**Background**

Grounds contractors, orchard owners and road authorities have to cut rough grass on banks that are too steep for a ride-on mower and unsafe to walk behind a machine. They need a tracked remote-control lawn mower, so that the operator can stand clear on level ground.

**Goals**

- Cut a strip 550 mm wide.
- Let the operator set the cutting height from the transmitter, from 20 mm or lower to 160 mm or higher, with the cut level at every height.
- Drive at 4 km/h on the flat. Climb, turn and hold on slopes of 45 per cent.
- Work a six-hour day with no pause over 10 minutes to take on energy.
- Obey the transmitter at 150 m in open ground.
- On a stop command or a lost signal, stop the cutter within 3 s and hold the machine where it stands.

**Constraints**

- Volume is 600 machines a year, sold at a middle price. Cost matters, but less than safe work on a slope.
- The machine drives up ramps onto a small trailer. It may be at most 1,050 mm long, 1,050 mm wide and 720 mm high over everything that sticks out, and weigh at most 165 kg.
- Grass hides stones, stumps and kerbs. Take 700 N sideways at one end of a track, about 100 mm above the ground, for a turn against a kerb.
- It works in rain, mud, dust and wet clippings.
- It must meet ISO 5395 for guarding and thrown objects.
- Users service it with hand tools. Energy supply, electrics and cutter must be reachable without dismantling the machine.

# The design

## What the bank asks of the tracks

I plan for 151 kg with the transmitter, or 1,481 N. A 45 per cent slope is 24.2°. Its pull is 1,481 × 0.41 = 607 N, and rolling resistance at an assumed 8 per cent adds 108 N, so the tracks must give about 715 N.

Turning on the slope is harder. With friction of 0.6, 612 mm of track on the ground and 772 mm between tracks, the outer track needs another 0.6 × 1,351 × 612 / 4 / 772 = 161 N. That makes 519 N on one track, but at this friction it grips with only 0.6 × 1,351 / 2 = 405 N.

## Energy for six hours

| Option | Sum or effect | Verdict |
|---|---|---|
| Battery only | 3 kW × 6 h = 18 kWh, about 120 kg at 150 Wh/kg | Too heavy; swapped packs mean six of 20 kg |
| Engine, mechanical track drive | Two reversible variable drives | They must follow the engine if it rises with the deck |
| Engine turns cutter and generator; electric tracks | Only cables carry drive power to the frame | Chosen |

A 196 cc vertical-shaft engine gives 11 N·m at 3,200 rpm, or 3.7 kW. The generator supplies 70 A at 27.4 V. Both track drives at 27.5 A, controls at 5 A and battery charging at 3.6 A need 63.6 A. Two 12 V, 12 Ah batteries cover the peaks.

## A level cut at every height

A deck hinged 450 mm behind the cutter would tilt 8.9° at each end of the required 140 mm range. That is 86 mm of height across the cut. I use four equal 150 mm arms instead, joined by tie bars. They swing 34.5° each way and give 10 to 180 mm.

The engine sits on the deck, so the cutter needs no shifting drive. The price is about 42 kg to lift. Two actuators push levers of 58 mm, joined by a cross tube. They only push, so a hump can lift the deck freely.

At full lift the deck's top is 7 mm below the frame rails, and the engine's starter is about 9 mm below the hood.

## Motors above the deck, not beside it

Each gear motor reaches 180 mm inward, and the deck is 572 mm wide between walls 594 mm apart. Sprockets at ground-wheel height would force the motors behind the deck, beside its outlet, with their gear cases less than 70 mm above the ground. Stones and wet clippings would reach them there. So the sprocket sits high, at 300 mm, and the track runs in a triangle.

| Axis | Needs | Has |
|---|---|---|
| Each track, straight climb | 358 N × 95.5 mm = 34 N·m | 37.4 N·m rated |
| Each track, turning uphill | 519 N × 95.5 mm = 50 N·m | 68 N·m peak |
| Each lift actuator, deck lowest, nose down on the full slope | 412 N × 150 × cos (34.5° − 24.2°) / (2 × 39.8) = 764 N | 1,500 N |

The 27:1 reduction from 3,000 rpm gives 111 rpm and 4.0 km/h. Spring brakes on the motors are to hold the machine without power. At 165 kg that takes 332 N × 95.5 mm = 32 N·m at each sprocket, which their supplier must confirm.

I size the sprocket hub for 1,200 N. It acts 89 mm outside the gearbox flange, which puts about 1,050 N on each of the two far M8 bolts. A 4 mm plate under the bolts carries this to a gusset on each side. In the 25 mm shaft, 20 mm from the load, bending is 16 MPa and peak torsion 22 MPa.

## Kerbs against the track beam

The beam must fit below the returning track, whose guide horns pass about 6 mm above its front end. The wheels therefore stand up through slots in its top.

The kerb load acts ahead of the front leg. With the front wheel at the outer end of its tensioning slot, it loads the leg with 700 × 587 / 448 = 917 N. A 20 × 40 × 2 box leg alone sees 917 × 193 / 1,350 = 131 MPa, against a yield of 235. It clears the deck by 5 mm.

## Stones against the cutter

A rigid bar passes every blow to the crankshaft. Two swinging blades fold back instead. Each 0.23 kg blade pulls 0.23 × 0.207 × 335² = about 5,350 N, and I design for 5,450 N. A bush spigot takes this in the carrier: 5,450 / (16 × 6) = 57 MPa bearing pressure, between the chamfers. The bolt only clamps.

Two narrow V-belts drive the generator. One would be rated at about 2.7 kW by handbook values, which equals the design power and leaves no reserve.

The skirt reaches 3 mm below the cutting plane and clears the blade tips by 8 mm. Chains close the front. The rear outlet starts 30 mm above that plane, under a chute.

## Pieces for 600 machines a year

This volume doesn't repay press tools for large panels, so frame, hood and deck are laser-cut, folded and welded.

| Family | Material | Process | What it asks of the shape |
|---|---|---|---|
| Side plates, beams, deck | Mild steel S235, 3 to 4 mm | Laser, fold | Few bends, reliefs beside flanges |
| Hood, electric box, rear panel | S235, 2 mm | Laser; box folded; hood rolled and folded | One large radius on the hood |
| Rails, cross members, legs | S235 box tube | Saw; drill rails | Square ends, drain openings |
| Cranks, levers | S235, 8 mm | Laser, tap | Thickness for M8 threads |
| Six ground wheels | Cast iron | Sand-cast, turned | Draft from the middle plane |
| Axles, pivot pins, blade hub, pulleys | Steel C45 | Turn; broach or mill | Round stock |
| Blade carrier | Steel S355, 8 mm | Laser, ream | Flat bar |
| Blades | 42CrMo4, 4 mm | Laser, form, harden, grind | Formed before hardening |
| Gasket, battery pads | Foam | Die-cut | Flat |
| Control board | FR4 | Etch, solder | Six mounting holes |

Bought units include tracks, gear motors, actuators, engine, generator, batteries, motor drivers, radio, lamps and switches.

## Dry electrics and moving cables

A steel box across the tail ties the side plates together and holds the electrics behind a gasketed panel. Both aerials sit outside the steel. Lamp, lift and engine plugs are coded differently, so no plug fits another kind's socket. Leads to the deck hang in loops long enough for its full travel. There are no hoses between frame and deck.

The stop button, a lost signal or a broken engine lead lets a solenoid drop. This earths the magneto and brakes the flywheel.

## Building and servicing it

1. Weld and coat the frame, deck and hood.
2. Fit wheels, motors and lift linkage to the frame.
3. Build engine, generator, belts and cutter onto the deck.
4. Lower the frame over the deck and pin the four arms. Slots in the two front lugs take up welding errors.
5. Fit and tension the tracks, then wire the box and close it.
6. Lay the hood on its four wedges and fit ten screws.

The fuel cap is reached through the open bay, the electrics behind eight screws and the blades from below.

For the blades, the deck is raised fully, the key taken out and the spark plug's lead pulled off. A jack then lifts the tail by a second cross member under the electric box, and two axle stands of 450 mm hold it there, one on each side of the chute. The machine leans 17°, less than on the slope, and the skirt's rear edge is about 340 mm up. With 700 N in its middle, this member sees 26 MPa.

## Check against the brief

| Target | Verdict |
|---|---|
| 550 mm cut | To be tested in tall grass: the blade circle is 550 mm, but between the front legs the deck is only 538 mm wide inside. A mouth of that width might leave the outer 12 mm uncut, so ahead of the legs it flares to 550 mm inside and the skirt leads this grass to the blades |
| 20 to 160 mm, level | Met: 10 to 180 mm |
| 4 km/h | Met at rated motor speed: 4.0 km/h |
| 45 per cent slope | Climb not shown: 783 N rated against 715 N at 151 kg, or 782 N at the full 165 kg, rests on the assumed 8 per cent. Rolling resistance must be measured on rough turf, and stronger gear motors chosen if it is higher. Turning uphill missed at a friction of 0.6: peak torque suffices, but 519 N exceeds the 405 N of grip. A tread with more bite along the track, or wider turns, must be worked out |
| Six-hour day | Missed: refuelling is quick, but the tank measures only 0.8 l outside. At an assumed 2 l/h that means filling beside a hot engine every 24 minutes. A larger tank with its filler clear of hot parts must be worked out: its place, and how it feeds the engine at every deck height and on the slope |
| 150 m radio range | To be tested |
| Cutter stops in 3 s | To be tested: estimate 1.5 s |
| Machine holds after a stop | To be tested on the slope |
| Size | Met: 946 × 916 × 637 mm over lamps, key, tension lugs and throttle grip, with the transmitter taken off the hood |
| 165 kg | To be weighed: a sum by groups gives about 151 kg, which leaves 14 kg for a starter, a larger tank and its fuel |
| 700 N at a kerb | Leg met at 131 MPa; whole frame to be tested |
| ISO 5395, rain and dust | To be tested |
| Hand-tool service | Met: energy and electrics are reached as the machine stands, and the blades with its tail on axle stands |
| Middle price | Not costed: bought units, welding and assembly must be priced for 600 a year |

Weak spots, each open until its change or proof is in:

- Gear motors of 34 N·m would give 712 N, less than the 715 N of the climb at 151 kg, and an electric starter and more fuel add weight. I therefore rate them for the 782 N of a 165 kg machine. Their supplier must confirm 37.4 N·m within the 180 mm drawn, as longer motors would come too near the leads to the deck at full lift.
- At full output the generator takes about 2.3 kW and leaves the cutter 1.4 kW. If trials show that this is too little for tall grass on a climb, the controller must slow the tracks or the engine must grow.
- If one lift actuator leads, it carries the whole deck. Nose down on the full slope at the lowest cut that is about 1,530 N, just over its 1,500 N, and an electric starter on the engine adds to it, so it stalls until the other catches up. Stronger actuators, or a control that keeps the two in step, must be chosen.
- There is no cutter clutch. After a remote stop someone must walk over and pull the starter rope, so the need to stand clear is missed. A starter worked from the transmitter must replace it, so that nobody climbs the bank or stands beside the turning cutter; the key and the stop button must cut it off too, or it could turn the cutter on someone at the blades. Its place on the engine, its relay, a heavy lead to the deck and the current it takes from the batteries must be worked out. The model has neither this starter nor the larger tank, and each of them holds up its release.
- The belt cover hides 3,600 of the outlet's 13,200 mm², so long wet grass may still pack there. The outlet is 220 × 60 mm for this reason: one of 190 × 50 mm would keep only 7,100 mm² open, against 9,600 now. If it packs in a wet trial, the cover must narrow towards the outlet.
- The engine's supplier must confirm lubrication at 24°.

design.py (build123d, millimetres) builds the pieces and their assembly, and ends with product, the parts list, where each made piece names the folder of its shop programs. Its other words: bodies: what moves as one, the first standing still; joins: how the copies of a body hold; joints: a tree, each at 0 in the pose drawn; loops: pins that close a linkage; couples: gears, screws, belts and cables; cables: drawn only; order: each copy with the way it comes from, and how far; show: about six seconds of the product at work; yearly: how many are made in a year; spec: the ratings, loads, sizes and flows of such a product; drives: what moves each axis; tools: tool points with their payload. Part 1 of 4:

FILE: design.py
"""Tracked radio-controlled slope mower, 550 mm cut. The nose points to -y, the machine's left is +x."""

import math
from functools import cache

from build123d import *


SIDES = (1, -1)  # left, right
UP = (Align.CENTER, Align.CENTER, Align.MIN)
DOWN = (Align.CENTER, Align.CENTER, Align.MAX)
CLEAR = {3: 3.4, 4: 4.5, 5: 5.5, 6: 6.6, 8: 9, 10: 11, 12: 13}  # clearance holes
PITCH = {3: 0.5, 4: 0.7, 5: 0.8, 6: 1, 8: 1.25, 10: 1.5, 12: 1.75}
STANDOFF_HOLE, CLINCH_HOLE = 4.2, 6.4  # for self-clinching M3 standoffs and M5 nuts
EDGE, LEAD_IN = 0.3, 0.5  # chamfers of broken edges, and at the mouths of bores
SHEET_EDGE = 0.35  # cut edges of pieces too large for the tumbler are brushed back so far, in the flat

# Body
HALF, NOSE, TAIL, TOP = 300, -441, 435, 570
SIDE_T, SIDE_BEND, SIDE_FLANGE = 3, 3, 25
INSIDE = HALF - SIDE_T
CHIN, SILL, SILL_END, TAIL_FOOT = 280, 340, -235, (300, 270)  # lower edges of the side plate
PILLAR = (-107, -68)
BAY_WINDOW = (348, 543)
ARCH = 36  # depth of the side plate over the front window
FAN_AT, GRILLE_SLOTS = (372, 458), 14
VENT_AT, VENT_D = (-372, 307), 12
RAIL_W, RAIL_H, RAIL_WALL, RAIL_Z = 30, 40, 3, 318
CROSS_Y, RAIL_END, STUB_START, CAP_T = -377, 112, 224, 4  # the gearbox lies between the rail and its stub
RAIL_START, RAIL_X = CROSS_Y + RAIL_W / 2, INSIDE - RAIL_W / 2
GUSSET_Y, GUSSET_T, GUSSET_FOOT, GUSSET_H = (-222, 95, STUB_START), 5, 68, 184
GUSSET_FLARE, FRONT_FLARE = ((35, 38), (20, 92)), ((28, 24), (11, 58))  # the curve from foot to web; the front gusset's ends under the track's upper run
LEG_W, LEG_DEEP, LEG_WALL = 20, 40, 2  # box legs inside the side plates take the idlers' side loads up to the rails
LEG_Y = (GUSSET_Y[0] - LEG_WALL + LEG_DEEP / 2, STUB_START + LEG_DEEP / 2)
DRIVE_PLATE_T, DRIVE_PLATE_Z = 4, (250, 344)

# Hood
HOOD_T, HOOD_BEND, HOOD_FOOT, BROW = 2, 2, 300, 438
HOOD_R, HOOD_FRONT, HOOD_REAR = 800, 33, 3  # its radius, and its slope at each end
HOOD_LEAD, HOOD_RUN = 8, 4  # flats before and after the curve
HOOD_CY = NOSE + HOOD_LEAD * math.cos(math.radians(HOOD_FRONT)) + HOOD_R * math.sin(math.radians(HOOD_FRONT))
HOOD_CZ = BROW + HOOD_LEAD * math.sin(math.radians(HOOD_FRONT)) - HOOD_R * math.cos(math.radians(HOOD_FRONT))
BACKING_T, BACKING_HALF, BACKING_SPAN = 1, 222, (32, 7.5)
RIB_T, RIB_DEPTH, HOOD_PLAY = 6, 23, 0.4
RIB_X = INSIDE - HOOD_PLAY - RIB_T
REST_R, REST_L, REST_TAPER, REST_PLAY, REST_Z, REST_ANGLE = 4, 12, 0.25, 0.2, 352, 8  # the hood lies on four wedges while its screws are out
HOOD_SCREW_IN, HOOD_SCREW_Z, HOOD_SCREW_ANGLES = 13, (330, 410), (28.4, 17.6, 6.8)
CLIP_IN, CLIP_ANGLES = 9, (26, 10)  # clips of the lamps' leads
LAMP_X, LAMP_Z, LAMP_W, LAMP_H, LAMP_DEEP = 155, 364, 132, 74, 28
LAMP_SCREWS, LAMP_LEAD_HOLE = 80, 18  # the lead's M12 plug passes through this hole
RADIO_Y, RADIO_Z, RADIO_DEEP, RADIO_FEET = -76, 573, 60, 23

# Running gear
TRACK_X, TRACK_W, LINKS = 386, 126, 32
AXLE_Z, FRONT_Y, REAR_Y, ROLLER_Z = 105, -312, 300, 92
IDLER_R, ROLLER_R, WHEEL_W = 78, 65, 22
DRIVE_Y, DRIVE_Z, RIM_R = 168, 300, 87
RAIL_STRIP, CARCASS_IN, CARCASS_OUT, CORD_LINE, TREAD, HORN = 30, 6, 15, 8.5, 27, 23  # width of the strip under the wheels, then heights from their running face
TEETH, TOOTH_H, TOOTH_ROOT, TOOTH_TIP, DISC_T, RIM_T, RIM_W = 10, 10, 20, 10, 8, 8, 11
WEB_HOLES, WEB_HOLE_D, WEB_HOLE_AT = 4, 38, 51
DRIVE_HUB_D, DRIVE_HUB_L, DRIVE_HUB_PILOT = 45, 40, 40
SPROCKET_PLATE, PULLEY_PLATE = (34, 10.5, 6), (26, 8.4, 5)  # hold the hubs on their shafts: diameter, hole, thickness
SHAFT_D, KEY_W, KEY_H, KEY_SUNK, KEYWAY = 25, 8, 7, 4, 15.8  # DIN 6885 key on a 25 shaft
BEAM_T, BEAM_BEND, BEAM_GAP, BEAM_TOP, BEAM_END_R, BEAM_RUN = 4, 4, 86, 153, 40, 325
BEAM_OUT = BEAM_GAP / 2 + BEAM_T
WHEEL_SLOT, ROLLER_SLOT, IDLER_SLOT = 36, 140, 200
CHEEK_WINDOW_Y, CHEEK_WINDOW = 115, (150, 40)  # mud leaves here
CHEEK_TABS, CHEEK_TAB, TAB_PLAY = (-280, 0, 280), 30, 0.3  # locate the cheek in the beam; welded over and dressed flush
AXLE_SLOT, AXLE_SLOT_W = (255, 350), 14
LUG_Y, LUG_T, LUG_W, LUG_H, ROD_OFF = 220, 6, 30, 25, 14
EYE_T, EYE_BEND, EYE_REACH, FRONT_ROD, REAR_ROD = 4, 4, 34, 140, 100
BEARING_BORE, BEARING_D, BEARING_W, BEARING_GAP = 20, 47, 14, 10  # 6204
HUB_D, HUB_L, HUB_LIP, WHEEL_WEB, WHEEL_RIM = 62, 48, 41, 7, 7
BEARING_SEAT, CIRCLIP_GROOVE, CIRCLIP_SLOT = BEARING_D - 0.02, 49.5, 1.85  # N7 seat and DIN 472 groove
WHEEL_SET = BEAM_GAP - 0.8  # over its spacers: it slides in between the coated walls, which the axle bolts then draw up
AXLE_D, AXLE_L, AXLE_TAP, AXLE_DRILL = BEARING_BORE - 0.02, WHEEL_SET - 0.2, 27, 32
SPACER_D, SPACER_BORE, AXLE_SPACER_D, SPACER_LEAD = 25, 20.5, 28, 1
AXLE_SPACER_L = (WHEEL_SET - BEARING_GAP) / 2 - BEARING_W
MOTOR_OFFSET, MOTOR_R, MOTOR_L, BRAKE_L, GEARBOX_T = 70, 48, 122, 36, 22
PLANETARY_L = 46  # two planetary stages fill this much of the motor's can; the flat gear case holds only the last spur stage
NOSE_D, FLANGE_PCD = 50, 72  # the gear motor's pilot and bolt circle
SHOULDER_X = TRACK_X - DRIVE_HUB_L / 2

# Deck lift
FRONT_PIVOT, REAR_PIVOT, PIVOT_Z = -322, -40, RAIL_Z
ARM, ARM_X, CRANK_T = 150, 223, 8
LEAN, PUSH_R, TIE_R, TUBE_R, LEVER_X, LEVER_W = 8, 58, 85, 112, 254, 34
FORK_X, FORK_T, KEY_HOLE = 285, 6, 17  # the tie bar's screw goes in through the key hole
TUBE_D, TUBE_WALL, CRANK_R = 20, 2, 23
BOSS_D, BOSS_EDGE, BUSH_D, BUSH_FLANGE, BOSS_L, END_PLAY = 30, 0.8, 20, 3, 48, 0.8
PIN_D, PIN_HEAD, PIN_HEAD_H, PIN_L, PIN_THREAD = 14, 24, 8, 88, 17
PIN_SQUARE, PIN_CORNERS, PIN_SQUARE_L = 16, 21, SIDE_T - 0.3  # a square under the head sits in the side plate and keeps the pin from turning
PIN_SHANK, PIN_NECK, PIN_NECK_L = PIN_D - 0.04, 7.7, 3  # the neck is the relief of its M10 thread
SHOULDER_D, SHOULDER_M = 10, 8  # ISO 7379 screws pin the tie bars and the actuators
CLEVIS_D, CLEVIS_L, CLEVIS_GRIP = 10, 24, 20.5  # grooved clevis pins hang the deck
E_CLIP_GROOVE, E_CLIP_D, E_CLIP_T, E_CLIP_MOUTH = 8, 16, 1, 6.5  # DIN 6799
TIE_T, TIE_W, TIE_SPACER_D, TIE_SPACER_L, SLEEVE_BORE, LINK_BUSH = 6, 22, 16, 9, 10.2, 12
TIE_X = ARM_X + CRANK_T + TIE_SPACER_L + 0.5
ACTUATOR_X, POST_AT, POST_X, POST_T, ACTUATOR_TUBE = 273, (-88, 375), 279, 12, 146
POST_EYE, POST_FOOT, POST_CHEEK_FOOT, POST_CHEEK_T, POST_CHEEK_LAP = 10, 26, 18, 6, 26  # post and cheek form a fork round the actuator's rear eye
CUT_LOW, CUT_HIGH = 10, 180

# Deck and cutter
CUT_Z, DECK_TOP, DECK_T, DECK_BEND = (CUT_LOW + CUT_HIGH) / 2, 206, 3, 3
SKIRT_Z = CUT_Z - 3  # the skirt reaches under the blades, ISO 5395
MOUTH_Y, MOUTH_HALF, LIP, LIP_CORNER = -375, 278, 30, 16
NECK_HALF, NECK_Y = 272, (-285, -250)  # the mouth takes in the full cut, then narrows to pass the front legs
DECK_HALF, FLARE_Y = 286, (-130, -50)
DECK_CORNER = DECK_HALF * math.tan(math.radians(22.5))
DECK_LUG_T, DECK_LUG_FOOT, DECK_LUG_X, DECK_LUG_EYE = 8, 56, ARM_X - 9, 13  # the bushed lugs, at the rear, place the deck and rise close past the drive motors
LUG_SLOT, SLOTTED_LUG_EYE = (CLEVIS_D + 6, CLEVIS_D + 0.3), 15  # in the front lugs; the slot takes up the weldments' errors of pitch
TAIL_PIPE_AT, TAIL_PIPE_D, TAIL_PIPE_HOLE = (-112, -140), 22, 28  # the exhaust leaves through the deck, into the cutter's draught
DOUBLER_T, DOUBLER_EDGE, ENGINE_FOOT, ENGINE_PCD, ENGINE_PILOT = 5, 24, 226, 203, 60  # vertical-shaft engine foot
ENGINE_Z = DECK_TOP + DOUBLER_T
GEN_Y, GEN_EAR, GEN_R, GEN_H, GEN_SHAFT = 208.4, 78, 60, 112, 17  # centres for belts of 700 datum length
GEN_SWING, GEN_HOLE, GEN_BOLT_HOLE = 16, 28, 8.5  # it swings 21.5 in to take the belts and as far out to tension them, on DIN 603 bolts
GEN_KEY_W, GEN_KEY_SUNK, GEN_KEYWAY = 5, 3, 10.8  # DIN 6885 key on a 17 shaft
BELT_Z, ENGINE_PULLEY, GEN_PULLEY = 187, 100, 80  # the pulleys' middle plane and datum diameters
BELTS, BELT_W, BELT_H, BELT_PITCH_H, BELT_ANGLE = 2, 8.5, 8, 2, 36  # narrow V-belts, ISO 4184 section SPZ, cogged (XPZ); width at the datum line
GROOVE_PITCH, GROOVE_END, GROOVE_DEEP, GROOVE_ANGLE = 12, 7, 11, {ENGINE_PULLEY: 38, GEN_PULLEY: 34}  # ISO 4183 SPZ grooves, whose angle goes by the diameter
GROOVES = [(k - (BELTS - 1) / 2) * GROOVE_PITCH for k in range(BELTS)]
PULLEY_L = (BELTS - 1) * GROOVE_PITCH + 2 * GROOVE_END
PULLEY_TOP = BELT_Z + PULLEY_L / 2
GUARD_T, GUARD_BEND = 2, 2  # sheet of the belt cover and the chute
COVER_HALF, COVER_Y, COVER_Z, COVER_TAB, COVER_TAB_W, COVER_TABS = 60, (-62, 279), 155, 22, 30, (-25, 125)
CUT_D, BLADE_PIVOT, BLADE_T, BLADE_W, BLADE_BEND = 550, 150, 4, 50, 8
BLADE_DROP, BLADE_STEP, EDGE_ANGLE, EDGE_LAND = 20, (30, 60), 25, 0.5
WING_SPAN, WING_ROOT, WING_W, WING_ANGLE = (84, 116), BLADE_W / 2 + 3, 20, 30  # the wing is a tab behind the blade's full width
BLADE_L = math.sqrt((CUT_D / 2) ** 2 - (BLADE_W / 2) ** 2) - BLADE_PIVOT
BLADE_BUSH_D, BLADE_BUSH_L, BLADE_BUSH_ROOT, BLADE_COLLAR, BLADE_COLLAR_T, CARRIER_T, CARRIER_W = 24, 5, 0.5, 35, 5, 8, 56
SPIGOT_HOLE, SPIGOT_L = 16, CARRIER_T - 1  # the bush's spigot carries the blade's pull into the carrier; the bolt only clamps
SPIGOT_D = SPIGOT_HOLE - 0.12
CARRIER_Z = CUT_Z + BLADE_DROP + (BLADE_T + BLADE_BUSH_L) / 2
BLADE_HUB_Z = CARRIER_Z + CARRIER_T
BLADE_HUB_D, BLADE_HUB_L, BLADE_FLANGE, BLADE_FLANGE_T, DRIVE_BOLTS = 42, PULLEY_TOP - PULLEY_L - BLADE_HUB_Z, 80, 10, 60
STRANDS, STRAND_PITCH, CHAIN_AT, CHAIN_ROD = 22, 25.2, (-362, 186), 582
CHAIN_WIRE, CHAIN_PITCH, CHAIN_W, CHAIN_LINKS = 4, 32, 18, 3  # the strands end 2 under the skirt's edge
CHAIN_SPACER_D, HANGER_T, HANGER_W, HUNG_SPACERS = 12, 4, 24, (7, 15)
OUTLET_W, OUTLET_Z = 220, (125, 185)  # above the cutter; the skirt is unbroken in the blades' plane
CHUTE_HALF, CHUTE_Z, CHUTE_L, CHUTE_SLOPE = 115, (100, 196), 130, 40  # covers the outlet and turns the clippings to the ground

# Electric box
BOX_Y, BOX_Z, BOX_T, BOX_BEND, BOX_LIP = 305, 280, 2, 2, 26
CROSS_AT = [(CROSS_Y, RAIL_Z), (410, BOX_Z - RAIL_H / 2)]  # the rear one, under the box, takes a jack and axle stands; its ends drain below the side plates' edges
SIDE_LIP, FOAM_T, FOAM_SEATED, GASKET_STOP_D = 11, 6, 4, 8
WALL, LIP_Y, PANEL_W = BOX_Y + BOX_T, TAIL - BOX_T - FOAM_SEATED, 2 * INSIDE - 1
MOTOR_GLAND, GENERATOR_GLAND, WALL_SOCKET, AERIAL_STUD, AERIAL_STUD_L = 20, 25, 16, 10, 12  # threads in the wall
MOTOR_GLANDS, GENERATOR_GLAND_AT = [(s * 260, 528) for s in SIDES], (-250, 470)
WALL_SOCKETS = {name: (x, 530) for name, x in (("left lamp", 215), ("left lift", 180), ("engine", 145), ("right lift", -180), ("right lamp", -215))}
AERIALS = [(105, 530), (220, 500)]  # outside the steel box, one in the open bay and one on the rear panel
PANEL_SCREW_X, PANEL_SCREW_IN = (-270, -90, 90, 270), 15
STOP_AT, KEY_AT, ROCKER_AT, METER_AT, METER_CUT, CHARGE_AT = (0, 500), (-100, 500), (-170, 500), (120, 500), (45, 23), (0, 440)
BATTERY_L, BATTERY_W, BATTERY_H, STRAP_Z, STRAP_EAR, STRAP_TAB = 151, 99, 98, (320, 360), 30, 28
PAD_L, PAD_W = 76, 18
BOARD_AT, BOARD_W, BOARD_H, BOARD_T, BOARD_HOLES, STANDOFF = (0, 468), 160, 110, 1.6, (75, 100), 10
DRIVER_X, DRIVER_Z, DRIVER_FEET = 160, 464, 96
REGULATOR_AT, CONTACTOR_AT, FUSE_AT, RECEIVER_AT, UNIT_FEET = (-222, 361), (240, 352), (240, 401), (252, 455), 76
REGULATOR_CASE, REGULATOR_HOLES = (60, 78, 26), (48, 98)  # its terminals come through the wall
SINK, SINK_OFF, SINK_FINS, SINK_FIN_H = (150, 114, 45), 35, 15, 30  # its finned body stands outside the box, in the engine's cooling air
FOOT_T, SOCKET_H, DRIVER_SOCKETS, REGULATOR_SOCKETS = 3, 8, (44, 64), (32, 56)  # of the units on the box's wall
SOCKET_ROW = 47  # the board's sockets stand so far above and below its middle, and so far along it
UPPER_SOCKETS = {"left lamp": -62, "left lift": -46, "engine": -28, "receiver": -12, "lamp switch": 15, "fan": 30, "right lift": 46, "right lamp": 62}
LOWER_SOCKETS = {"left driver": -59, "contactor": -42, "supply": -29, "key": -13, "stop": 15, "meter": 35, "right driver": 59}
THROTTLE_AT, THROTTLE_BOLTS, THROTTLE_LEAN = (375, 542), 50, 15


class Via(tuple):
    """A point that the edge between two corners bulges through."""


def outline(*points):
    """A face from corners (u, v), or (u, v, radius) where they are rounded."""
    edges = []
    for k, p in enumerate(points):
        q, r = points[(k + 1) % len(points)], points[(k + 2) % len(points)]
        if not isinstance(p, Via):
            edges.append(Edge.make_three_point_arc(p[:2], tuple(q), r[:2]) if isinstance(q, Via) else Edge.make_line(p[:2], q[:2]))
    face = Face(Wire(edges))
    for p in points:
        if len(p) > 2:
            face = face.fillet_2d(p[2], [face.vertices().sort_by_distance((*p[:2], 0))[0]])
    return face if face.normal_at().Z > 0 else -face


def folded(t, *points):
    """The section of a folded sheet. The points run along one face with the metal on their left; a bend is (u, v, inner radius)."""
    at = [Vector(*p[:2]) for p in points]
    ways = [(b - a).normalized() for a, b in zip(at, at[1:])]
    near, far = [], []
    for p, here, a, b in zip(points, at, [ways[0], *ways], [*ways, ways[-1]]):
        there = here + (a + b).rotate(Axis.Z, 90) * (t / (1 + a.dot(b)))
        radii = ((), ()) if len(p) < 3 else ((p[2] + t,), (p[2],)) if a.cross(b).Z > 0 else ((p[2],), (p[2] + t,))
        near.append((here.X, here.Y, *radii[0]))
        far.append((there.X, there.Y, *radii[1]))
    return outline(*near, *far[::-1])


def rims(builder, d):
    """The mouths of a bore of that diameter, in the two end faces."""
    levels = builder.edges().filter_by(GeomType.CIRCLE).group_by(Axis.Z)
    return [edge for edge in levels[0] + levels[-1] if abs(2 * edge.radius - d) < 0.01]


def break_edges(builder, size):
    """Chamfers the rims of a sheet piece: where its two faces, followed round the bends, meet the cut. Size 0 leaves it as the laser does."""
    if not size:
        return
    faces, owners, square = builder.faces().sort_by(SortBy.AREA), {}, []
    for face in faces:
        for edge in face.edges():
            owners.setdefault(edge, []).append(face)
    skin = [face for face in faces if face.area > faces[-1].area / 2]
    for face in skin:
        for edge in face.edges():
            a, b = (owner.normal_at(edge @ 0.5) for owner in owners[edge])
            if a.get_angle(b) > 1:
                square.append(edge)
            else:
                skin += [owner for owner in owners[edge] if owner not in skin]
    chamfer(square, size)


def polar(r, angle, about=(0, 0)):
    return about[0] + r * math.cos(math.radians(angle)), about[1] + r * math.sin(math.radians(angle))


def both_halves(*points):
    """Corners on one side of u = 0, followed by their mirror images."""
    return [*points, *((-p[0], *p[1:]) for p in reversed(points))]


def tangents(circles):
    """For circles ((u, v), r) in anticlockwise order: the outward direction of the straight run from each to the next."""
    return [math.degrees(math.atan2(b[1] - a[1], b[0] - a[0]) - math.acos((ra - rb) / math.dist(a, b))) for (a, ra), (b, rb) in zip(circles, circles[1:] + circles[:1])]


def wrapped(circles, grow=0):
    """The face inside a band drawn round circles ((u, v), r), given anticlockwise."""
    out, points = tangents(circles), []
    for (c, r), a, b in zip(circles, out[-1:] + out, out):
        points += [polar(r + grow, a, c), Via(polar(r + grow, a + (b - a) % 360 / 2, c)), polar(r + grow, b, c)]
    return outline(*points)


def on_hood(angle, under=0):
    """(y, z) of the hood where it slopes by that angle, so far under its outer face."""
    return polar(HOOD_R - under, 90 + angle, (HOOD_CY, HOOD_CZ))


def hood_angle(y, under=0):
    return math.degrees(math.asin((HOOD_CY - y) / (HOOD_R - under)))


def upright(r):
    """A place on a crank's upright arm, from its pivot."""
    return polar(r, 90 - LEAN)


HOOD_KNEE = polar(HOOD_LEAD + HOOD_R * math.tan(math.radians(HOOD_FRONT - HOOD_REAR) / 2), HOOD_FRONT, (NOSE, BROW))
HOOD_END = polar(HOOD_RUN, HOOD_REAR, on_hood(HOOD_REAR))
HOOD_SCREWS = [(NOSE + HOOD_SCREW_IN, z) for z in HOOD_SCREW_Z] + [on_hood(a, HOOD_SCREW_IN) for a in HOOD_SCREW_ANGLES]
HOOD_RESTS = [(NOSE + HOOD_T + RIB_DEPTH - REST_R, REST_Z), on_hood(REST_ANGLE, HOOD_T + RIB_DEPTH - REST_R)]
CLIP_SCREWS = [on_hood(a, CLIP_IN) for a in CLIP_ANGLES]
FLANGE_BOLTS = [polar(FLANGE_PCD / 2, 45 + 90 * k, (DRIVE_Y, DRIVE_Z)) for k in range(4)]
ENGINE_BOLTS = [polar(ENGINE_PCD / 2, -90 + 120 * k) for k in range(3)]
WHEELS = [(FRONT_Y, AXLE_Z), (0, ROLLER_Z), (REAR_Y, AXLE_Z)]
TRACK_PATH = [((DRIVE_Y, DRIVE_Z), RIM_R), ((FRONT_Y, AXLE_Z), IDLER_R), ((REAR_Y, AXLE_Z), IDLER_R)]
PIVOTS = (FRONT_PIVOT, REAR_PIVOT)
PUSH_AT = polar(PUSH_R, 90 - LEAN, (FRONT_PIVOT, PIVOT_Z))
ACTUATOR_L = math.dist(POST_AT, PUSH_AT)
LIFT_SWING = math.degrees(math.asin((CUT_HIGH - CUT_Z) / ARM))
LIFT_RANGE = [math.dist(POST_AT, polar(PUSH_R, 90 - LEAN + a, (FRONT_PIVOT, PIVOT_Z))) - ACTUATOR_L for a in (-LIFT_SWING, LIFT_SWING)]
DECK_PLAN = [(MOUTH_HALF, NECK_Y[0]), (NECK_HALF, NECK_Y[1]), (NECK_HALF, FLARE_Y[0]), (DECK_HALF, FLARE_Y[1]), (DECK_HALF, DECK_CORNER), (DECK_CORNER, DECK_HALF)]
PANEL_SCREWS = [(x, z) for z in (BOX_Z + PANEL_SCREW_IN, TOP - PANEL_SCREW_IN) for x in PANEL_SCREW_X]
STRAP_STUDS = [(s * (BATTERY_L + STRAP_EAR - 8), sum(STRAP_Z) / 2) for s in SIDES]
BOARD_SCREWS = [(BOARD_AT[0] + a * BOARD_HOLES[0], BOARD_AT[1] + b * BOARD_HOLES[1] / 2) for a in (-1, 0, 1) for b in SIDES]
UNIT_STUDS = [(s * DRIVER_X, DRIVER_Z + k * DRIVER_FEET / 2) for s in SIDES for k in SIDES] + [(x + k * UNIT_FEET / 2, z) for x, z in (CONTACTOR_AT, FUSE_AT) for k in SIDES]
REGULATOR_SCREWS = [(REGULATOR_AT[0] + a * REGULATOR_HOLES[0] / 2, REGULATOR_AT[1] + b * REGULATOR_HOLES[1] / 2) for a in SIDES for b in SIDES]
COVER_STUDS = [(s * (COVER_HALF + COVER_TAB / 2), y) for s in SIDES for y in COVER_TABS]
THROTTLE_SCREWS = [(THROTTLE_AT[0] + k * THROTTLE_BOLTS / 2, THROTTLE_AT[1]) for k in SIDES]


# ---------------------------------------------------------------- Frame
def gearbox_holes():
    with BuildSketch() as holes:
        with Locations((DRIVE_Y, DRIVE_Z)):
            Circle(NOSE_D / 2 + 0.25)
        with Locations(*FLANGE_BOLTS):
            Circle(CLEAR[8] / 2)
    return holes.sketch


def side_plate(brushed, throttle):
    """The left side plate, its outer face at x = 0."""
    fold, foot = TOP - SIDE_T - SIDE_BEND, BEAM_TOP - BEAM_T
    start, end, relief = HOOD_END[0] + 4, BOX_Y - 4, fold - 4
    low, high = BAY_WINDOW
    brow = NOSE + 33
    with BuildPart() as plate:
        with BuildSketch(Plane.YZ):
            add(outline((NOSE, CHIN, 22), (NOSE, BROW, HOOD_T + HOOD_BEND), (*HOOD_KNEE, HOOD_R), HOOD_END, (HOOD_END[0], relief, 1.5), (start, relief, 1.5), (start, fold),
                        (end, fold), (end, relief, 1.5), (BOX_Y, relief, 1.5), (BOX_Y, TOP), (TAIL, TOP, 3), (TAIL, TAIL_FOOT[1], 20), (TAIL_FOOT[0], foot), (SILL_END, foot), (SILL_END, CHIN, 40)))
            front, rear = hood_angle(brow, ARCH), hood_angle(PILLAR[0], ARCH)
            add(outline((-370, SILL, 2), (PILLAR[0], SILL, 6), (*on_hood(rear, ARCH), 6), Via(on_hood((front + rear) / 2, ARCH)), (*on_hood(front, ARCH), 20), (brow, 370, 3), Via((-384, 362))), mode=Mode.SUBTRACT)  # actuator window
            add(outline((PILLAR[1], high, 10), (160, high, 4), Via((195, 458)), (280, 423), (298, 423, 8), (298, low, 8), (116, low, 4), Via((40, 414)), (PILLAR[1], 452, 6)), mode=Mode.SUBTRACT)  # bay window
            add(outline((-60, 345, 4), (-60, 408, 4), Via((10, 390)), (68, 345, 3)), mode=Mode.SUBTRACT)  # window under the arch
            add(outline((208, high, 4), (284, high, 4), (284, 466, 4), Via((230, 489))), mode=Mode.SUBTRACT)  # quarter window
            with Locations(FAN_AT):
                with PolarLocations(0, GRILLE_SLOTS):
                    add(wrapped([((17, 0), 1.6), ((40, 0), 3.2)]), mode=Mode.SUBTRACT)  # fan grille
                with GridLocations(FAN_P, FAN_P, 2, 2):
                    Circle(CLEAR[4] / 2, mode=Mode.SUBTRACT)
            with Locations(*HOOD_SCREWS):
                Circle(CLEAR[6] / 2, mode=Mode.SUBTRACT)
            add(gearbox_holes(), mode=Mode.SUBTRACT)
            with Locations(*((y, PIVOT_Z) for y in PIVOTS)):
                RectangleRounded(PIN_SQUARE + 0.5, PIN_SQUARE + 0.5, 1.5, mode=Mode.SUBTRACT)
            with Locations(VENT_AT):
                Circle(VENT_D / 2, mode=Mode.SUBTRACT)  # vents the cross member
            if throttle:
                with Locations(*THROTTLE_SCREWS):
                    Circle(CLEAR[5] / 2, mode=Mode.SUBTRACT)
        extrude(amount=-SIDE_T)
        with BuildSketch(Plane.XZ.offset(-start)):
            add(folded(SIDE_T, (0, fold - 1), (0, TOP, SIDE_BEND), (-SIDE_FLANGE, TOP)))
        extrude(amount=start - end)
        break_edges(plate, brushed)
    return plate.part


def make_left_side_plate(brushed=SHEET_EDGE):
    return side_plate(brushed, throttle=True)


def make_right_side_plate(brushed=SHEET_EDGE):
    with BuildPart() as plate:
        add(side_plate(brushed, throttle=False))
        mirror(about=Plane.YZ, mode=Mode.REPLACE)
    return plate.part


def axle_holes():
    with BuildSketch() as holes:
        with Locations(*((s * sum(AXLE_SLOT) / 2, AXLE_Z) for s in SIDES)):
            SlotOverall(AXLE_SLOT[1] - AXLE_SLOT[0], AXLE_SLOT_W)
        with Locations((0, ROLLER_Z)):
            Circle(CLEAR[12] / 2)
    return holes.sketch


def make_track_beam(brushed=SHEET_EDGE):
    """x = 0 on the track's centre line. Both ends are alike, so it serves either side."""
    root, fold, edge = HALF - TRACK_X, BEAM_OUT - BEAM_T - BEAM_BEND, -BEAM_OUT - 5
    with BuildPart() as wall:
        with BuildSketch(Plane.YZ.offset(BEAM_OUT)):
            with Locations((0, AXLE_Z)):
                SlotCenterToCenter(2 * BEAM_RUN, 2 * BEAM_END_R)
            add(axle_holes(), mode=Mode.SUBTRACT)
        extrude(amount=-BEAM_T)
        break_edges(wall, brushed)
    with BuildPart() as beam:
        with BuildSketch(Plane.XY.offset(BEAM_TOP)):
            half = [(fold, BEAM_RUN), (WHEEL_SLOT / 2, BEAM_RUN, 3), (WHEEL_SLOT / 2, IDLER_SLOT, 15), (-WHEEL_SLOT / 2, IDLER_SLOT, 15), (-WHEEL_SLOT / 2, BEAM_RUN, 3), (edge, BEAM_RUN, 3), (edge, -SILL_END + 10, 8), (root, -SILL_END)]
            add(outline(*half, *((p[0], -p[1], *p[2:]) for p in reversed(half))))
            SlotOverall(ROLLER_SLOT, WHEEL_SLOT, rotation=90, mode=Mode.SUBTRACT)
            with Locations(*((BEAM_T / 2 - BEAM_OUT, y) for y in CHEEK_TABS)):
                Rectangle(BEAM_T + TAB_PLAY, CHEEK_TAB + TAB_PLAY, mode=Mode.SUBTRACT)
        extrude(amount=-BEAM_T)
        with BuildSketch(Plane.XZ):
            add(folded(BEAM_T, (BEAM_OUT, AXLE_Z + BEAM_END_R - 1), (BEAM_OUT, BEAM_TOP, BEAM_BEND), (fold - 1, BEAM_TOP)))
        extrude(amount=BEAM_RUN, both=True)
        break_edges(beam, brushed)
        add(wall.part)
    return beam.part


def make_beam_cheek(brushed=SHEET_EDGE):
    with BuildPart() as cheek:
        with BuildSketch():
            with Locations((0, AXLE_Z)):
                SlotCenterToCenter(2 * BEAM_RUN, 2 * BEAM_END_R)
                Rectangle(2 * BEAM_RUN - 10, BEAM_TOP - BEAM_T - AXLE_Z, align=(Align.CENTER, Align.MIN))
            with Locations(*((y, BEAM_TOP - BEAM_T / 2) for y in CHEEK_TABS)):
                Rectangle(CHEEK_TAB, BEAM_T)
            add(axle_holes(), mode=Mode.SUBTRACT)
            with Locations(*((s * CHEEK_WINDOW_Y, AXLE_Z) for s in SIDES)):
                SlotOverall(*CHEEK_WINDOW, mode=Mode.SUBTRACT)
        extrude(amount=BEAM_T)
        break_edges(cheek, brushed)
    return cheek.part


def flared(through, web):
    with BuildPart() as gusset:
        with BuildSketch():
            add(outline((0, 0), (GUSSET_FOOT, 0), (GUSSET_FOOT, 6), Via(through), web, (web[0], GUSSET_H, 6), (0, GUSSET_H)))
        extrude(amount=GUSSET_T / 2, both=True)
    return gusset.part


def make_gusset():
    return flared(*GUSSET_FLARE)


def make_front_gusset():
    return flared(*FRONT_FLARE)


def make_drive_plate():  # carries the gearbox from gusset to gusset
    front, rear, (low, high) = GUSSET_Y[1] + GUSSET_T / 2, GUSSET_Y[2] - GUSSET_T / 2, DRIVE_PLATE_Z
    with BuildPart() as plate:
        with BuildSketch():
            add(outline((front, low, 3), (rear, low, 3), (rear, high, 3), (front, high, 3)))
            add(gearbox_holes(), mode=Mode.SUBTRACT)
        extrude(amount=DRIVE_PLATE_T)
    return plate.part


def make_tension_lug():
    with BuildPart() as lug:
        with BuildSketch():
            add(outline((0, -LUG_W / 2), (LUG_H, -LUG_W / 2, 8), (LUG_H, LUG_W / 2, 8), (0, LUG_W / 2)))
            with Locations((ROD_OFF, 0)):
                Circle(CLEAR[10] / 2, mode=Mode.SUBTRACT)
        extrude(amount=LUG_T / 2, both=True)
    return lug.part


def box_section(w=RAIL_W, h=RAIL_H, wall=RAIL_WALL):
    with BuildSketch() as section:
        RectangleRounded(w, h, 2 * wall)
        RectangleRounded(w - 2 * wall, h - 2 * wall, wall, mode=Mode.SUBTRACT)
    return section.sketch


LEG_L = RAIL_Z - RAIL_H / 2 - BEAM_TOP + BEAM_T


def make_frame_leg():  # open below, so that it drains
    with BuildPart() as leg:
        extrude(box_section(LEG_W, LEG_DEEP, LEG_WALL), amount=LEG_L)
    return leg.part


def make_rail():
    with BuildPart() as rail:
        extrude(box_section(), amount=RAIL_END - RAIL_START)
        with Locations(*((0, 0, y - RAIL_START) for y in PIVOTS)):
            Cylinder(PIN_D / 2, 2 * RAIL_W, rotation=(0, 90, 0), mode=Mode.SUBTRACT)
    return rail.part


def make_rail_stub():  # ties the last gusset to the electric box
    with BuildPart() as stub:
        extrude(box_section(), amount=BOX_Y - STUB_START)
    return stub.part


def make_rail_cap():
    with BuildPart() as cap:
        with BuildSketch():
            RectangleRounded(RAIL_W, RAIL_H, 2 * RAIL_WALL)
            with Locations((0, 2 * RAIL_WALL + 5 - RAIL_H / 2)):
                Circle(3, mode=Mode.SUBTRACT)  # vents and drains the tube
        extrude(amount=CAP_T / 2, both=True)
    return cap.part


def make_cross_member():
    with BuildPart() as member:
        extrude(box_section(), amount=INSIDE, both=True)
    return member.part


def pin_plate(foot, reach, hole, t):
    """The actuator's rear pin at the origin, the plate's foot at that height and reaching so far behind the pin."""
    with BuildPart() as plate:
        with BuildSketch():
            add(outline((-POST_EYE, foot - POST_AT[1]), (reach, foot - POST_AT[1]), (POST_EYE, 0), Via((0, POST_EYE)), (-POST_EYE, 0)))
            Circle(hole / 2, mode=Mode.SUBTRACT)
        extrude(amount=t)
    return plate.part


def make_actuator_post():
    return pin_plate(RAIL_Z + RAIL_H / 2, POST_FOOT, SHOULDER_M, POST_T)


def make_post_cheek():  # lapped on the rail's inner face
    return pin_plate(RAIL_Z + RAIL_H / 2 - POST_CHEEK_LAP, POST_CHEEK_FOOT, SHOULDER_D, POST_CHEEK_T)


def rest_wedge(length, grow=0):
    """Its nose at the origin, pointing the way the hood comes off."""
    return wrapped([((0, 0), REST_R), (polar(length, -45), REST_R + REST_TAPER * length)], grow)


def make_hood_rest():
    with BuildPart() as rest:
        with BuildSketch():
            add(rest_wedge(REST_L))
        extrude(amount=RIB_T)
    return rest.part


def make_electric_box():
    with BuildPart() as box:
        with BuildSketch(Plane.YZ):
            add(folded(BOX_T, (LIP_Y, TOP - BOX_LIP), (LIP_Y, TOP, BOX_BEND), (BOX_Y, TOP, BOX_BEND), (BOX_Y, BOX_Z, BOX_BEND), (LIP_Y, BOX_Z, BOX_BEND), (LIP_Y, BOX_Z + BOX_LIP)))
        extrude(amount=INSIDE, both=True)
        with BuildSketch(Plane.XZ.offset(-BOX_Y)):
            for d, places in ((MOTOR_GLAND, MOTOR_GLANDS), (GENERATOR_GLAND, [GENERATOR_GLAND_AT]), (WALL_SOCKET, WALL_SOCKETS.values()), (AERIAL_STUD, AERIALS[:1])):
                with Locations(*places):
                    Circle(d / 2 + 0.2)
            for d, places in ((STANDOFF_HOLE, BOARD_SCREWS), (4, UNIT_STUDS), (5, STRAP_STUDS)):  # blind standoffs and studs close their holes
                with Locations(*places):
                    Circle(d / 2)
            with Locations(REGULATOR_AT):
                RectangleRounded(REGULATOR_CASE[0] + 1, REGULATOR_CASE[1] + 1, 3)
            with Locations(*REGULATOR_SCREWS):
                Circle(CLEAR[5] / 2)
        extrude(amount=-BOX_T, mode=Mode.SUBTRACT)
        with BuildSketch(Plane.XZ.offset(-LIP_Y)):
            with Locations(*PANEL_SCREWS):
                Circle(CLINCH_HOLE / 2)
        extrude(amount=BOX_T, mode=Mode.SUBTRACT)
    return box.part


def make_box_lip():  # completes the gasket's seat along a side plate
    with BuildPart() as lip:
        Box(SIDE_LIP, TOP - BOX_Z - 2 * BOX_LIP, BOX_T, align=UP)
    return lip.part


GASKET_OUT, GASKET_IN = (PANEL_W, TOP - BOX_Z - 4), (2 * (INSIDE - SIDE_LIP), TOP - BOX_Z - 2 * BOX_LIP)


def make_panel_gasket():
    """At its free thickness. The gasket stops let the screws squeeze it by a third."""
    with BuildPart() as gasket:
        with BuildSketch():
            with Locations((0, (TOP + BOX_Z) / 2)):
                RectangleRounded(*GASKET_OUT, 4)
                RectangleRounded(*GASKET_IN, 4, mode=Mode.SUBTRACT)
            with Locations(*PANEL_SCREWS):
                Circle(GASKET_STOP_D / 2, mode=Mode.SUBTRACT)
        extrude(amount=FOAM_T)
    return gasket.part


def make_battery_pad():
    with BuildPart() as pad:
        with BuildSketch():
            RectangleRounded(PAD_L, PAD_W, 3)
        extrude(amount=FOAM_T)
    return pad.part


def make_rear_panel(brushed=SHEET_EDGE):
    with BuildPart() as panel:
        with BuildSketch():
            with Locations((0, (TOP + BOX_Z) / 2)):
                RectangleRounded(PANEL_W, TOP - BOX_Z, 4)
            with Locations(*PANEL_SCREWS):
                Circle(CLEAR[5] / 2, mode=Mode.SUBTRACT)
            with Locations(STOP_AT, KEY_AT):
                Circle(22.3 / 2, mode=Mode.SUBTRACT)  # IEC 60947-5-1 panel hole
            with Locations(KEY_AT):
                Rectangle(3.2, 13, align=(Align.CENTER, Align.MIN), mode=Mode.SUBTRACT)
            with Locations(ROCKER_AT):
                Circle(ROCKER_HOLE / 2, mode=Mode.SUBTRACT)
            with Locations(METER_AT):
                Rectangle(*METER_CUT, mode=Mode.SUBTRACT)
            with Locations(AERIALS[1]):
                Circle(AERIAL_STUD / 2 + 0.2, mode=Mode.SUBTRACT)
            with Locations(CHARGE_AT):
                Circle(WALL_SOCKET / 2 + 0.2, mode=Mode.SUBTRACT)
        extrude(amount=BOX_T)
        break_edges(panel, brushed)
    return panel.part


def make_battery_strap():
    """y = 0 on the box's wall, z = 0 on its floor."""
    half, low, high = BATTERY_L + FOAM_SEATED, *(z - BOX_Z - BOX_T for z in STRAP_Z)
    deep, top = BATTERY_W + FOAM_SEATED, BATTERY_H + FOAM_SEATED
    with BuildPart() as strap:
        with BuildSketch(Plane.XY.offset(low)):
            add(folded(BOX_T, *both_halves((-half - STRAP_EAR, 0), (-half, 0, BOX_BEND), (-half, deep, BOX_BEND))))
        extrude(amount=high - low)
        with BuildSketch(Plane.YZ):
            add(folded(BOX_T, (deep - STRAP_TAB, top), (deep, top, BOX_BEND), (deep, high)))
        extrude(amount=half - 40, both=True)  # lip over both batteries
        with BuildSketch(Plane.XZ):
            with Locations(*((x, (low + high) / 2) for x, _ in STRAP_STUDS)):
                Circle(CLEAR[5] / 2)
        extrude(amount=-BOX_T, mode=Mode.SUBTRACT)
    return strap.part


# ---------------------------------------------------------------- Hood
HOOD_OPENINGS = [  # the hood's slope at each; its corners across and up the slope; whether it has a mirror image
    (29.7, [(-138, -22, 2), (138, -22, 2), Via((0, 22))], False),
    (25.1, [(107, -41, 10), (170, -41, 12), Via((193, -4)), (202, 41, 10), (107, 41, 14)], True),
    (18.1, [(-78, -19, 14), (78, -19, 14), (110, 19, 5), (-110, 19, 5)], False),
    (18.1, [(118, -19, 4), (209, -19, 8), (209, 19, 12), (158, 19, 12)], True),
    (14, [(115, -18, 9), (209, -18, 9), (209, 18, 9), (115, 18, 9)], True),
    (9.9, [(115, -18, 9), (209, -18, 9), (209, 18, 9), (115, 18, 9)], True),
]


def make_hood(brushed=SHEET_EDGE):
    with BuildPart() as hood:
        with BuildSketch(Plane.YZ):
            add(folded(HOOD_T, HOOD_END, (*HOOD_KNEE, HOOD_R - HOOD_T), (NOSE, BROW, HOOD_BEND), (NOSE, HOOD_FOOT)))
        extrude(amount=INSIDE - HOOD_PLAY, both=True)
        for angle, corners, paired in HOOD_OPENINGS:
            with BuildSketch(Plane((0, *on_hood(angle)), (1, 0, 0), (0, *polar(1, 90 + angle)))):
                add(outline(*corners))
                if paired:
                    mirror(about=Plane.YZ)
            extrude(amount=3 * HOOD_T, both=True, mode=Mode.SUBTRACT)
        with BuildSketch(Plane.XZ.offset(-NOSE)):
            with Locations(*((s * LAMP_X, LAMP_Z) for s in SIDES)):
                Circle(LAMP_LEAD_HOLE / 2)
                with GridLocations(LAMP_SCREWS, 0, 2, 1):
                    Circle(CLEAR[5] / 2)
        extrude(amount=-HOOD_T, mode=Mode.SUBTRACT)
        break_edges(hood, brushed)
    return hood.part


def make_hood_backing():
    front, rear = BACKING_SPAN
    middle, under = (front + rear) / 2, HOOD_T + BACKING_T
    with BuildPart() as backing:
        with BuildSketch(Plane.YZ):
            add(outline(on_hood(front, HOOD_T), Via(on_hood(middle, HOOD_T)), on_hood(rear, HOOD_T), on_hood(rear, under), Via(on_hood(middle, under)), on_hood(front, under)))
        extrude(amount=BACKING_HALF, both=True)
    return backing.part


def make_hood_rib():  # takes the hood's screws
    face, under, foot, rear = NOSE + HOOD_T, HOOD_T + RIB_DEPTH, HOOD_SCREW_Z[0] - 14, HOOD_REAR + 2
    knee, inner = hood_angle(face + 6, HOOD_T), hood_angle(face + RIB_DEPTH, under)
    with BuildPart() as rib:
        with BuildSketch():
            add(outline((face, foot), (face + RIB_DEPTH, foot, 6), (*on_hood(inner, under), 10), Via(on_hood(20, under)), (*on_hood(rear, under), 6), on_hood(rear, HOOD_T),
                        Via(on_hood(20, HOOD_T)), on_hood(knee, HOOD_T), (face, BROW - 7)))
            with Locations(*HOOD_SCREWS):
                Circle(6 / 2, mode=Mode.SUBTRACT)
            with Locations(*CLIP_SCREWS):
                Circle(4 / 2, mode=Mode.SUBTRACT)
            with Locations(*HOOD_RESTS):
                add(rest_wedge(2 * REST_L, REST_PLAY), mode=Mode.SUBTRACT)
        extrude(amount=RIB_T)
    return rib.part


# ---------------------------------------------------------------- Wheels and sprockets
def wheel_section(r):
    """Half the section of a cast wheel: hub, web and rim, drafted from the middle plane."""
    hub, rim = HUB_D / 2, r - WHEEL_RIM
    return [(hub, HUB_L / 2), (hub + 1, WHEEL_WEB / 2, 4), (rim - 1, WHEEL_WEB / 2, 4), (rim, WHEEL_W / 2), (r, WHEEL_W / 2)]


def wheel(r):
    seat = BEARING_GAP / 2 + BEARING_W
    with BuildPart() as disc:
        with BuildSketch(Plane.XZ):
            half = [(0, HUB_L / 2), *wheel_section(r)]
            add(outline(*half, *((p[0], -p[1], *p[2:]) for p in reversed(half))))
        revolve()
        Cylinder(HUB_LIP / 2, HUB_L, mode=Mode.SUBTRACT)
        with Locations((0, 0, -seat)):
            Cylinder(BEARING_SEAT / 2, HUB_L, align=UP, mode=Mode.SUBTRACT)  # both 6204 bearings go in from this side
        chamfer(disc.edges().filter_by(GeomType.CIRCLE).group_by(Axis.Z)[-1].sort_by(SortBy.RADIUS)[0], LEAD_IN)
        with Locations((0, 0, seat)):
            Cylinder(CIRCLIP_GROOVE / 2, CIRCLIP_SLOT, align=UP, mode=Mode.SUBTRACT)  # DIN 472 groove
    return disc.part


def make_idler():
    return wheel(IDLER_R)


def make_roller():
    return wheel(ROLLER_R)


def make_axle():
    with BuildPart() as axle:
        Cylinder(AXLE_D / 2, AXLE_L)
        chamfer(axle.edges().filter_by(GeomType.CIRCLE), 1)
        for end in (Plane.XY.offset(AXLE_L / 2), Plane.YX.offset(AXLE_L / 2)):
            with Locations(end):
                Cylinder(12 / 2, AXLE_TAP, align=DOWN, mode=Mode.SUBTRACT)
                Cylinder(10.2 / 2, AXLE_DRILL, align=DOWN, mode=Mode.SUBTRACT)
        chamfer(rims(axle, 12), LEAD_IN)
    return axle.part


def sleeve(d, bore, length, edge=0.0):
    with BuildPart() as ring:
        Cylinder(d / 2, length, align=UP)
        Cylinder(bore / 2, length, align=UP, mode=Mode.SUBTRACT)
        if edge:
            chamfer(ring.edges().filter_by(GeomType.CIRCLE), edge)
    return ring.part


def make_axle_spacer():
    with BuildPart() as spacer:
        add(sleeve(AXLE_SPACER_D, SPACER_BORE, AXLE_SPACER_L))
        chamfer(rims(spacer, AXLE_SPACER_D), SPACER_LEAD)
        chamfer(rims(spacer, SPACER_BORE), EDGE)
    return spacer.part


def make_bearing_spacer():
    return sleeve(SPACER_D, SPACER_BORE, BEARING_GAP, EDGE)


def make_tension_eye():
    """The axle bolt at the origin, the beam's wall at z = 0, the rod along +x."""
    with BuildPart() as eye:
        with BuildSketch(Plane.XZ):
            add(folded(EYE_T, (0, 0), (EYE_REACH, 0, EYE_BEND), (EYE_REACH, LUG_H)))
        extrude(amount=LUG_W / 2, both=True)
        Cylinder(LUG_W / 2, EYE_T, align=UP)
        Cylinder(CLEAR[12] / 2, EYE_T, align=UP, mode=Mode.SUBTRACT)
        with Locations(Plane.YZ.offset(EYE_REACH)), Locations((0, ROD_OFF)):
            Cylinder(10 / 2, EYE_T + 1, align=DOWN, mode=Mode.SUBTRACT)
    return eye.part


def make_sprocket_disc():
    root, tip = math.degrees(TOOTH_ROOT / 2 / RIM_R), math.degrees(TOOTH_TIP / 2 / (RIM_R + TOOTH_H))
    corners = []
    for k in range(TEETH):
        a = 360 * k / TEETH
        corners += [(*polar(RIM_R, a - root), 3), (*polar(RIM_R + TOOTH_H, a - tip), 3), (*polar(RIM_R + TOOTH_H, a + tip), 3), (*polar(RIM_R, a + root), 3), Via(polar(RIM_R, a + 180 / TEETH))]
    with BuildPart() as disc:
        with BuildSketch():
            add(outline(*corners))
            Circle(DRIVE_HUB_PILOT / 2 + 0.1, mode=Mode.SUBTRACT)
            with PolarLocations(WEB_HOLE_AT, WEB_HOLES):
                Circle(WEB_HOLE_D / 2, mode=Mode.SUBTRACT)
        extrude(amount=DISC_T / 2, both=True)
    return disc.part


def make_sprocket_rim():
    return sleeve(2 * RIM_R, 2 * (RIM_R - RIM_W), RIM_T)


def keyed(blank, d, w, to):
    """The blank, bored for a shaft along z, with a keyway toward +x."""
    with BuildPart() as hub:
        add(blank)
        Hole(d / 2)
        chamfer(rims(hub, d), LEAD_IN)
        Box(to, w, 200, align=(Align.MIN, Align.CENTER, Align.CENTER), mode=Mode.SUBTRACT)
    return hub.part


def make_sprocket_end_plate():
    return sleeve(*SPROCKET_PLATE)

def make_sprocket_hub():
    with BuildPart() as hub:
        Cylinder(DRIVE_HUB_PILOT / 2, DRIVE_HUB_L)
        chamfer(hub.edges().group_by(Axis.Z)[-1], 1)
        with Locations((0, 0, -DISC_T / 2)):
            Cylinder(DRIVE_HUB_D / 2, (DRIVE_HUB_L - DISC_T) / 2, align=DOWN)  # the disc seats on this shoulder
    return keyed(hub.part, SHAFT_D, KEY_W, KEYWAY)


# ---------------------------------------------------------------- Deck lift
def crank(top):
    """A bell crank about the origin: the level arm carries the deck, the upright one the tie bar."""
    with BuildSketch() as plate:
        add(wrapped([((0, 0), CRANK_R), ((ARM, 0), 14)]))
        add(wrapped([((0, 0), CRANK_R), (upright(top), LEVER_W / 2)]))
        fillet(plate.vertices().sort_by_distance((CRANK_R, CRANK_R, 0))[0], 15)
        Circle(BOSS_D / 2 + 0.1, mode=Mode.SUBTRACT)
        for at, d in (((ARM, 0), SLEEVE_BORE), (upright(TIE_R), SHOULDER_M)):
            with Locations(at):
                Circle(d / 2, mode=Mode.SUBTRACT)
    return plate.sketch


def make_front_crank():
    with BuildPart() as plate:
        extrude(crank(TUBE_R), amount=CRANK_T)
        with Locations(upright(TUBE_R)):
            Hole(TUBE_D / 2 + 0.15)
    return plate.part


def make_rear_crank():
    with BuildPart() as plate:
        extrude(crank(TIE_R), amount=CRANK_T)
    return plate.part


def make_lift_lever():
    with BuildPart() as lever:
        with BuildSketch():
            add(wrapped([((0, 0), CRANK_R), (upright(TUBE_R), LEVER_W / 2)]))
            for r, d in ((0, BOSS_D + 0.2), (PUSH_R, SHOULDER_M), (TIE_R, KEY_HOLE), (TUBE_R, TUBE_D + 0.3)):
                with Locations(upright(r)):
                    Circle(d / 2, mode=Mode.SUBTRACT)
        extrude(amount=CRANK_T)
    return lever.part


def make_fork_plate():
    """Forms a fork with the lift lever, round the actuator's rod."""
    with BuildPart() as fork:
        with BuildSketch():
            add(wrapped([(upright(PUSH_R), LEVER_W / 2), (upright(TUBE_R), LEVER_W / 2)]))
            for r, d in ((PUSH_R, SHOULDER_D), (TIE_R, KEY_HOLE), (TUBE_R, TUBE_D + 0.3)):
                with Locations(upright(r)):
                    Circle(d / 2, mode=Mode.SUBTRACT)
        extrude(amount=FORK_T)
    return fork.part


def make_cross_tube():
    with BuildPart() as tube:
        Cylinder(TUBE_D / 2, 2 * (FORK_X + FORK_T))
        Hole(TUBE_D / 2 - TUBE_WALL)
    return tube.part


def make_crank_boss():
    return sleeve(BOSS_D, BUSH_D, BOSS_L, BOSS_EDGE)


def make_pivot_pin():
    with BuildPart() as pin:
        Cylinder(PIN_HEAD / 2, PIN_HEAD_H, align=UP)
        chamfer(pin.edges().group_by(Axis.Z)[-1], 1)
        with BuildSketch():
            Circle(PIN_CORNERS / 2)
            Rectangle(PIN_SQUARE, PIN_SQUARE, mode=Mode.INTERSECT)
        extrude(amount=-PIN_SQUARE_L)
        Cylinder(PIN_SHANK / 2, PIN_L, align=DOWN)
        chamfer(pin.edges().group_by(Axis.Z)[0], LEAD_IN)
        Cylinder(PIN_NECK / 2, PIN_L + PIN_NECK_L, align=DOWN)
        with Locations((0, 0, -PIN_L - PIN_NECK_L)):
            Cylinder(10 / 2, PIN_THREAD - PIN_NECK_L, align=DOWN)
        chamfer(pin.edges().group_by(Axis.Z)[0], 1)
    return pin.part


def make_tie_bar():
    with BuildPart() as bar:
        with BuildSketch():
            SlotCenterToCenter(REAR_PIVOT - FRONT_PIVOT, TIE_W - 6)
            with GridLocations(REAR_PIVOT - FRONT_PIVOT, 0, 2, 1):
                Circle(TIE_W / 2 + 1)
                Circle(LINK_BUSH / 2, mode=Mode.SUBTRACT)
        extrude(amount=TIE_T)
    return bar.part


def make_tie_spacer():
    return sleeve(TIE_SPACER_D, SLEEVE_BORE, TIE_SPACER_L, EDGE)


# ---------------------------------------------------------------- Deck and cutter
def deck_holes(engine=True, generator=True):
    """About the crankshaft: the engine's pilot and bolts; the generator's shaft, pivot and tensioning slot."""
    with BuildSketch() as holes:
        if engine:
            Circle(ENGINE_PILOT / 2 + 0.25)
            with Locations(*ENGINE_BOLTS):
                Circle(CLEAR[8] / 2)
        if generator:
            with Locations((GEN_EAR, GEN_Y)):
                Rectangle(GEN_BOLT_HOLE, GEN_BOLT_HOLE)
            for reach, width, swing in ((GEN_EAR, GEN_HOLE, GEN_SWING), (2 * GEN_EAR, GEN_BOLT_HOLE, GEN_SWING + 1.5)):
                SlotArc(CenterArc((GEN_EAR, GEN_Y), reach, 180 - swing, 2 * swing), width)
    return holes.sketch


def make_deck_top(brushed=SHEET_EDGE):
    """The crankshaft at the origin, the upper face at z = 0."""
    root = MOUTH_Y + 10
    with BuildPart() as top:
        with BuildSketch():
            add(outline(*both_halves((MOUTH_HALF, root), *((*p, DECK_T + DECK_BEND) for p in DECK_PLAN))))
            add(deck_holes(), mode=Mode.SUBTRACT)
            with Locations(TAIL_PIPE_AT):
                Circle(TAIL_PIPE_HOLE / 2, mode=Mode.SUBTRACT)
        extrude(amount=-DECK_T)
        with BuildSketch(Plane.YZ):
            add(folded(DECK_T, (root, 0), (MOUTH_Y, 0, DECK_BEND), polar(LIP, 225, (MOUTH_Y, 0))))  # apron over the chains
        extrude(amount=MOUTH_HALF, both=True)
        chamfer(top.edges().filter_by(Axis((0, 0, 0), (0, 1, -1))), LIP_CORNER)
        break_edges(top, brushed)
    return top.part


def make_deck_skirt(brushed=SHEET_EDGE):
    """Its lower edge at z = 0."""
    with BuildPart() as skirt:
        with BuildSketch():
            add(folded(DECK_T, *both_halves((MOUTH_HALF, MOUTH_Y + 3), *((*p, DECK_BEND) for p in DECK_PLAN))))
        extrude(amount=DECK_TOP - DECK_T - SKIRT_Z)
        with BuildSketch(Plane.YZ):
            with Locations(((MOUTH_Y + CHAIN_AT[0]) / 2, CHAIN_AT[1] - SKIRT_Z)):
                SlotCenterToCenter(CHAIN_AT[0] - MOUTH_Y, CLEAR[8])  # the threaded chain bar slides in from the front; its washers cover the slots
        extrude(amount=DECK_HALF, both=True, mode=Mode.SUBTRACT)
        with BuildSketch(Plane.XZ.offset(-DECK_HALF)):
            with Locations((0, sum(OUTLET_Z) / 2 - SKIRT_Z)):
                RectangleRounded(OUTLET_W, OUTLET_Z[1] - OUTLET_Z[0], 12)  # clippings leave here
        extrude(amount=DECK_T, mode=Mode.SUBTRACT)
        break_edges(skirt, brushed)
    return skirt.part


def make_engine_doubler():
    with BuildPart() as plate:
        with BuildSketch():
            add(wrapped([(at, DOUBLER_EDGE) for at in ENGINE_BOLTS]))
            add(deck_holes(generator=False), mode=Mode.SUBTRACT)
        extrude(amount=DOUBLER_T)
    return plate.part


def make_generator_plate():
    with BuildPart() as plate:
        with BuildSketch():
            add(wrapped([((GEN_EAR, GEN_Y), 30), *((polar(2 * GEN_EAR, 180 + k * GEN_SWING, (GEN_EAR, GEN_Y)), 20) for k in (-1, 1))]))
            add(deck_holes(engine=False), mode=Mode.SUBTRACT)
        extrude(amount=DOUBLER_T)
    return plate.part


def hung_lug(r, length, width):
    """The pin at the origin, in a hole or a level slot, inside an eye of radius r."""
    foot = DECK_TOP - PIVOT_Z
    with BuildPart() as lug:
        with BuildSketch():
            add(outline((-DECK_LUG_FOOT / 2, foot), (DECK_LUG_FOOT / 2, foot), (r, foot + 45, 40), (r, 0), Via((0, r)), (-r, 0), (-r, foot + 45, 40)))
            if length > width:
                SlotOverall(length, width, mode=Mode.SUBTRACT)
            else:
                Circle(width / 2, mode=Mode.SUBTRACT)
        extrude(amount=DECK_LUG_T)
    return lug.part


def make_deck_lug():
    return hung_lug(DECK_LUG_EYE, LINK_BUSH, LINK_BUSH)


def make_slotted_lug():
    return hung_lug(SLOTTED_LUG_EYE, *LUG_SLOT)


def make_chain_hanger():  # a hook, open to the front, that steadies the chain rod
    half, top, r = HANGER_W / 2, DECK_TOP - DECK_T - CHAIN_AT[1], CHAIN_SPACER_D / 2 + 0.25
    with BuildPart() as hanger:
        with BuildSketch():
            add(outline((half, top), (-8, top), (-8, r, 2), (0, r), Via((r, 0)), (0, -r), (-6, -r, 2), (-6, -half, 2), (0, -half), Via(polar(half, -45)), (half, 0)))
        extrude(amount=HANGER_T / 2, both=True)
    return hanger.part


CHUTE_ROOF = Plane((0, DECK_HALF + GUARD_BEND * math.sin(math.radians(CHUTE_SLOPE)), CHUTE_Z[1]), (1, 0, 0), (0, *polar(1, 90 - CHUTE_SLOPE)))


def make_chute():
    """A sloping roof with a wall at each side, open only to the ground."""
    with BuildPart() as chute:
        with BuildSketch(Plane(CHUTE_ROOF.origin, (1, 0, 0), -CHUTE_ROOF.y_dir)):
            add(folded(GUARD_T, *both_halves((-CHUTE_HALF, -CHUTE_L), (-CHUTE_HALF, 0, GUARD_BEND))))
        extrude(amount=-CHUTE_L)
        split(bisect_by=Plane.XZ.offset(-DECK_HALF), keep=Keep.BOTTOM)
        split(bisect_by=Plane.XY.offset(CHUTE_Z[0]))
    return chute.part
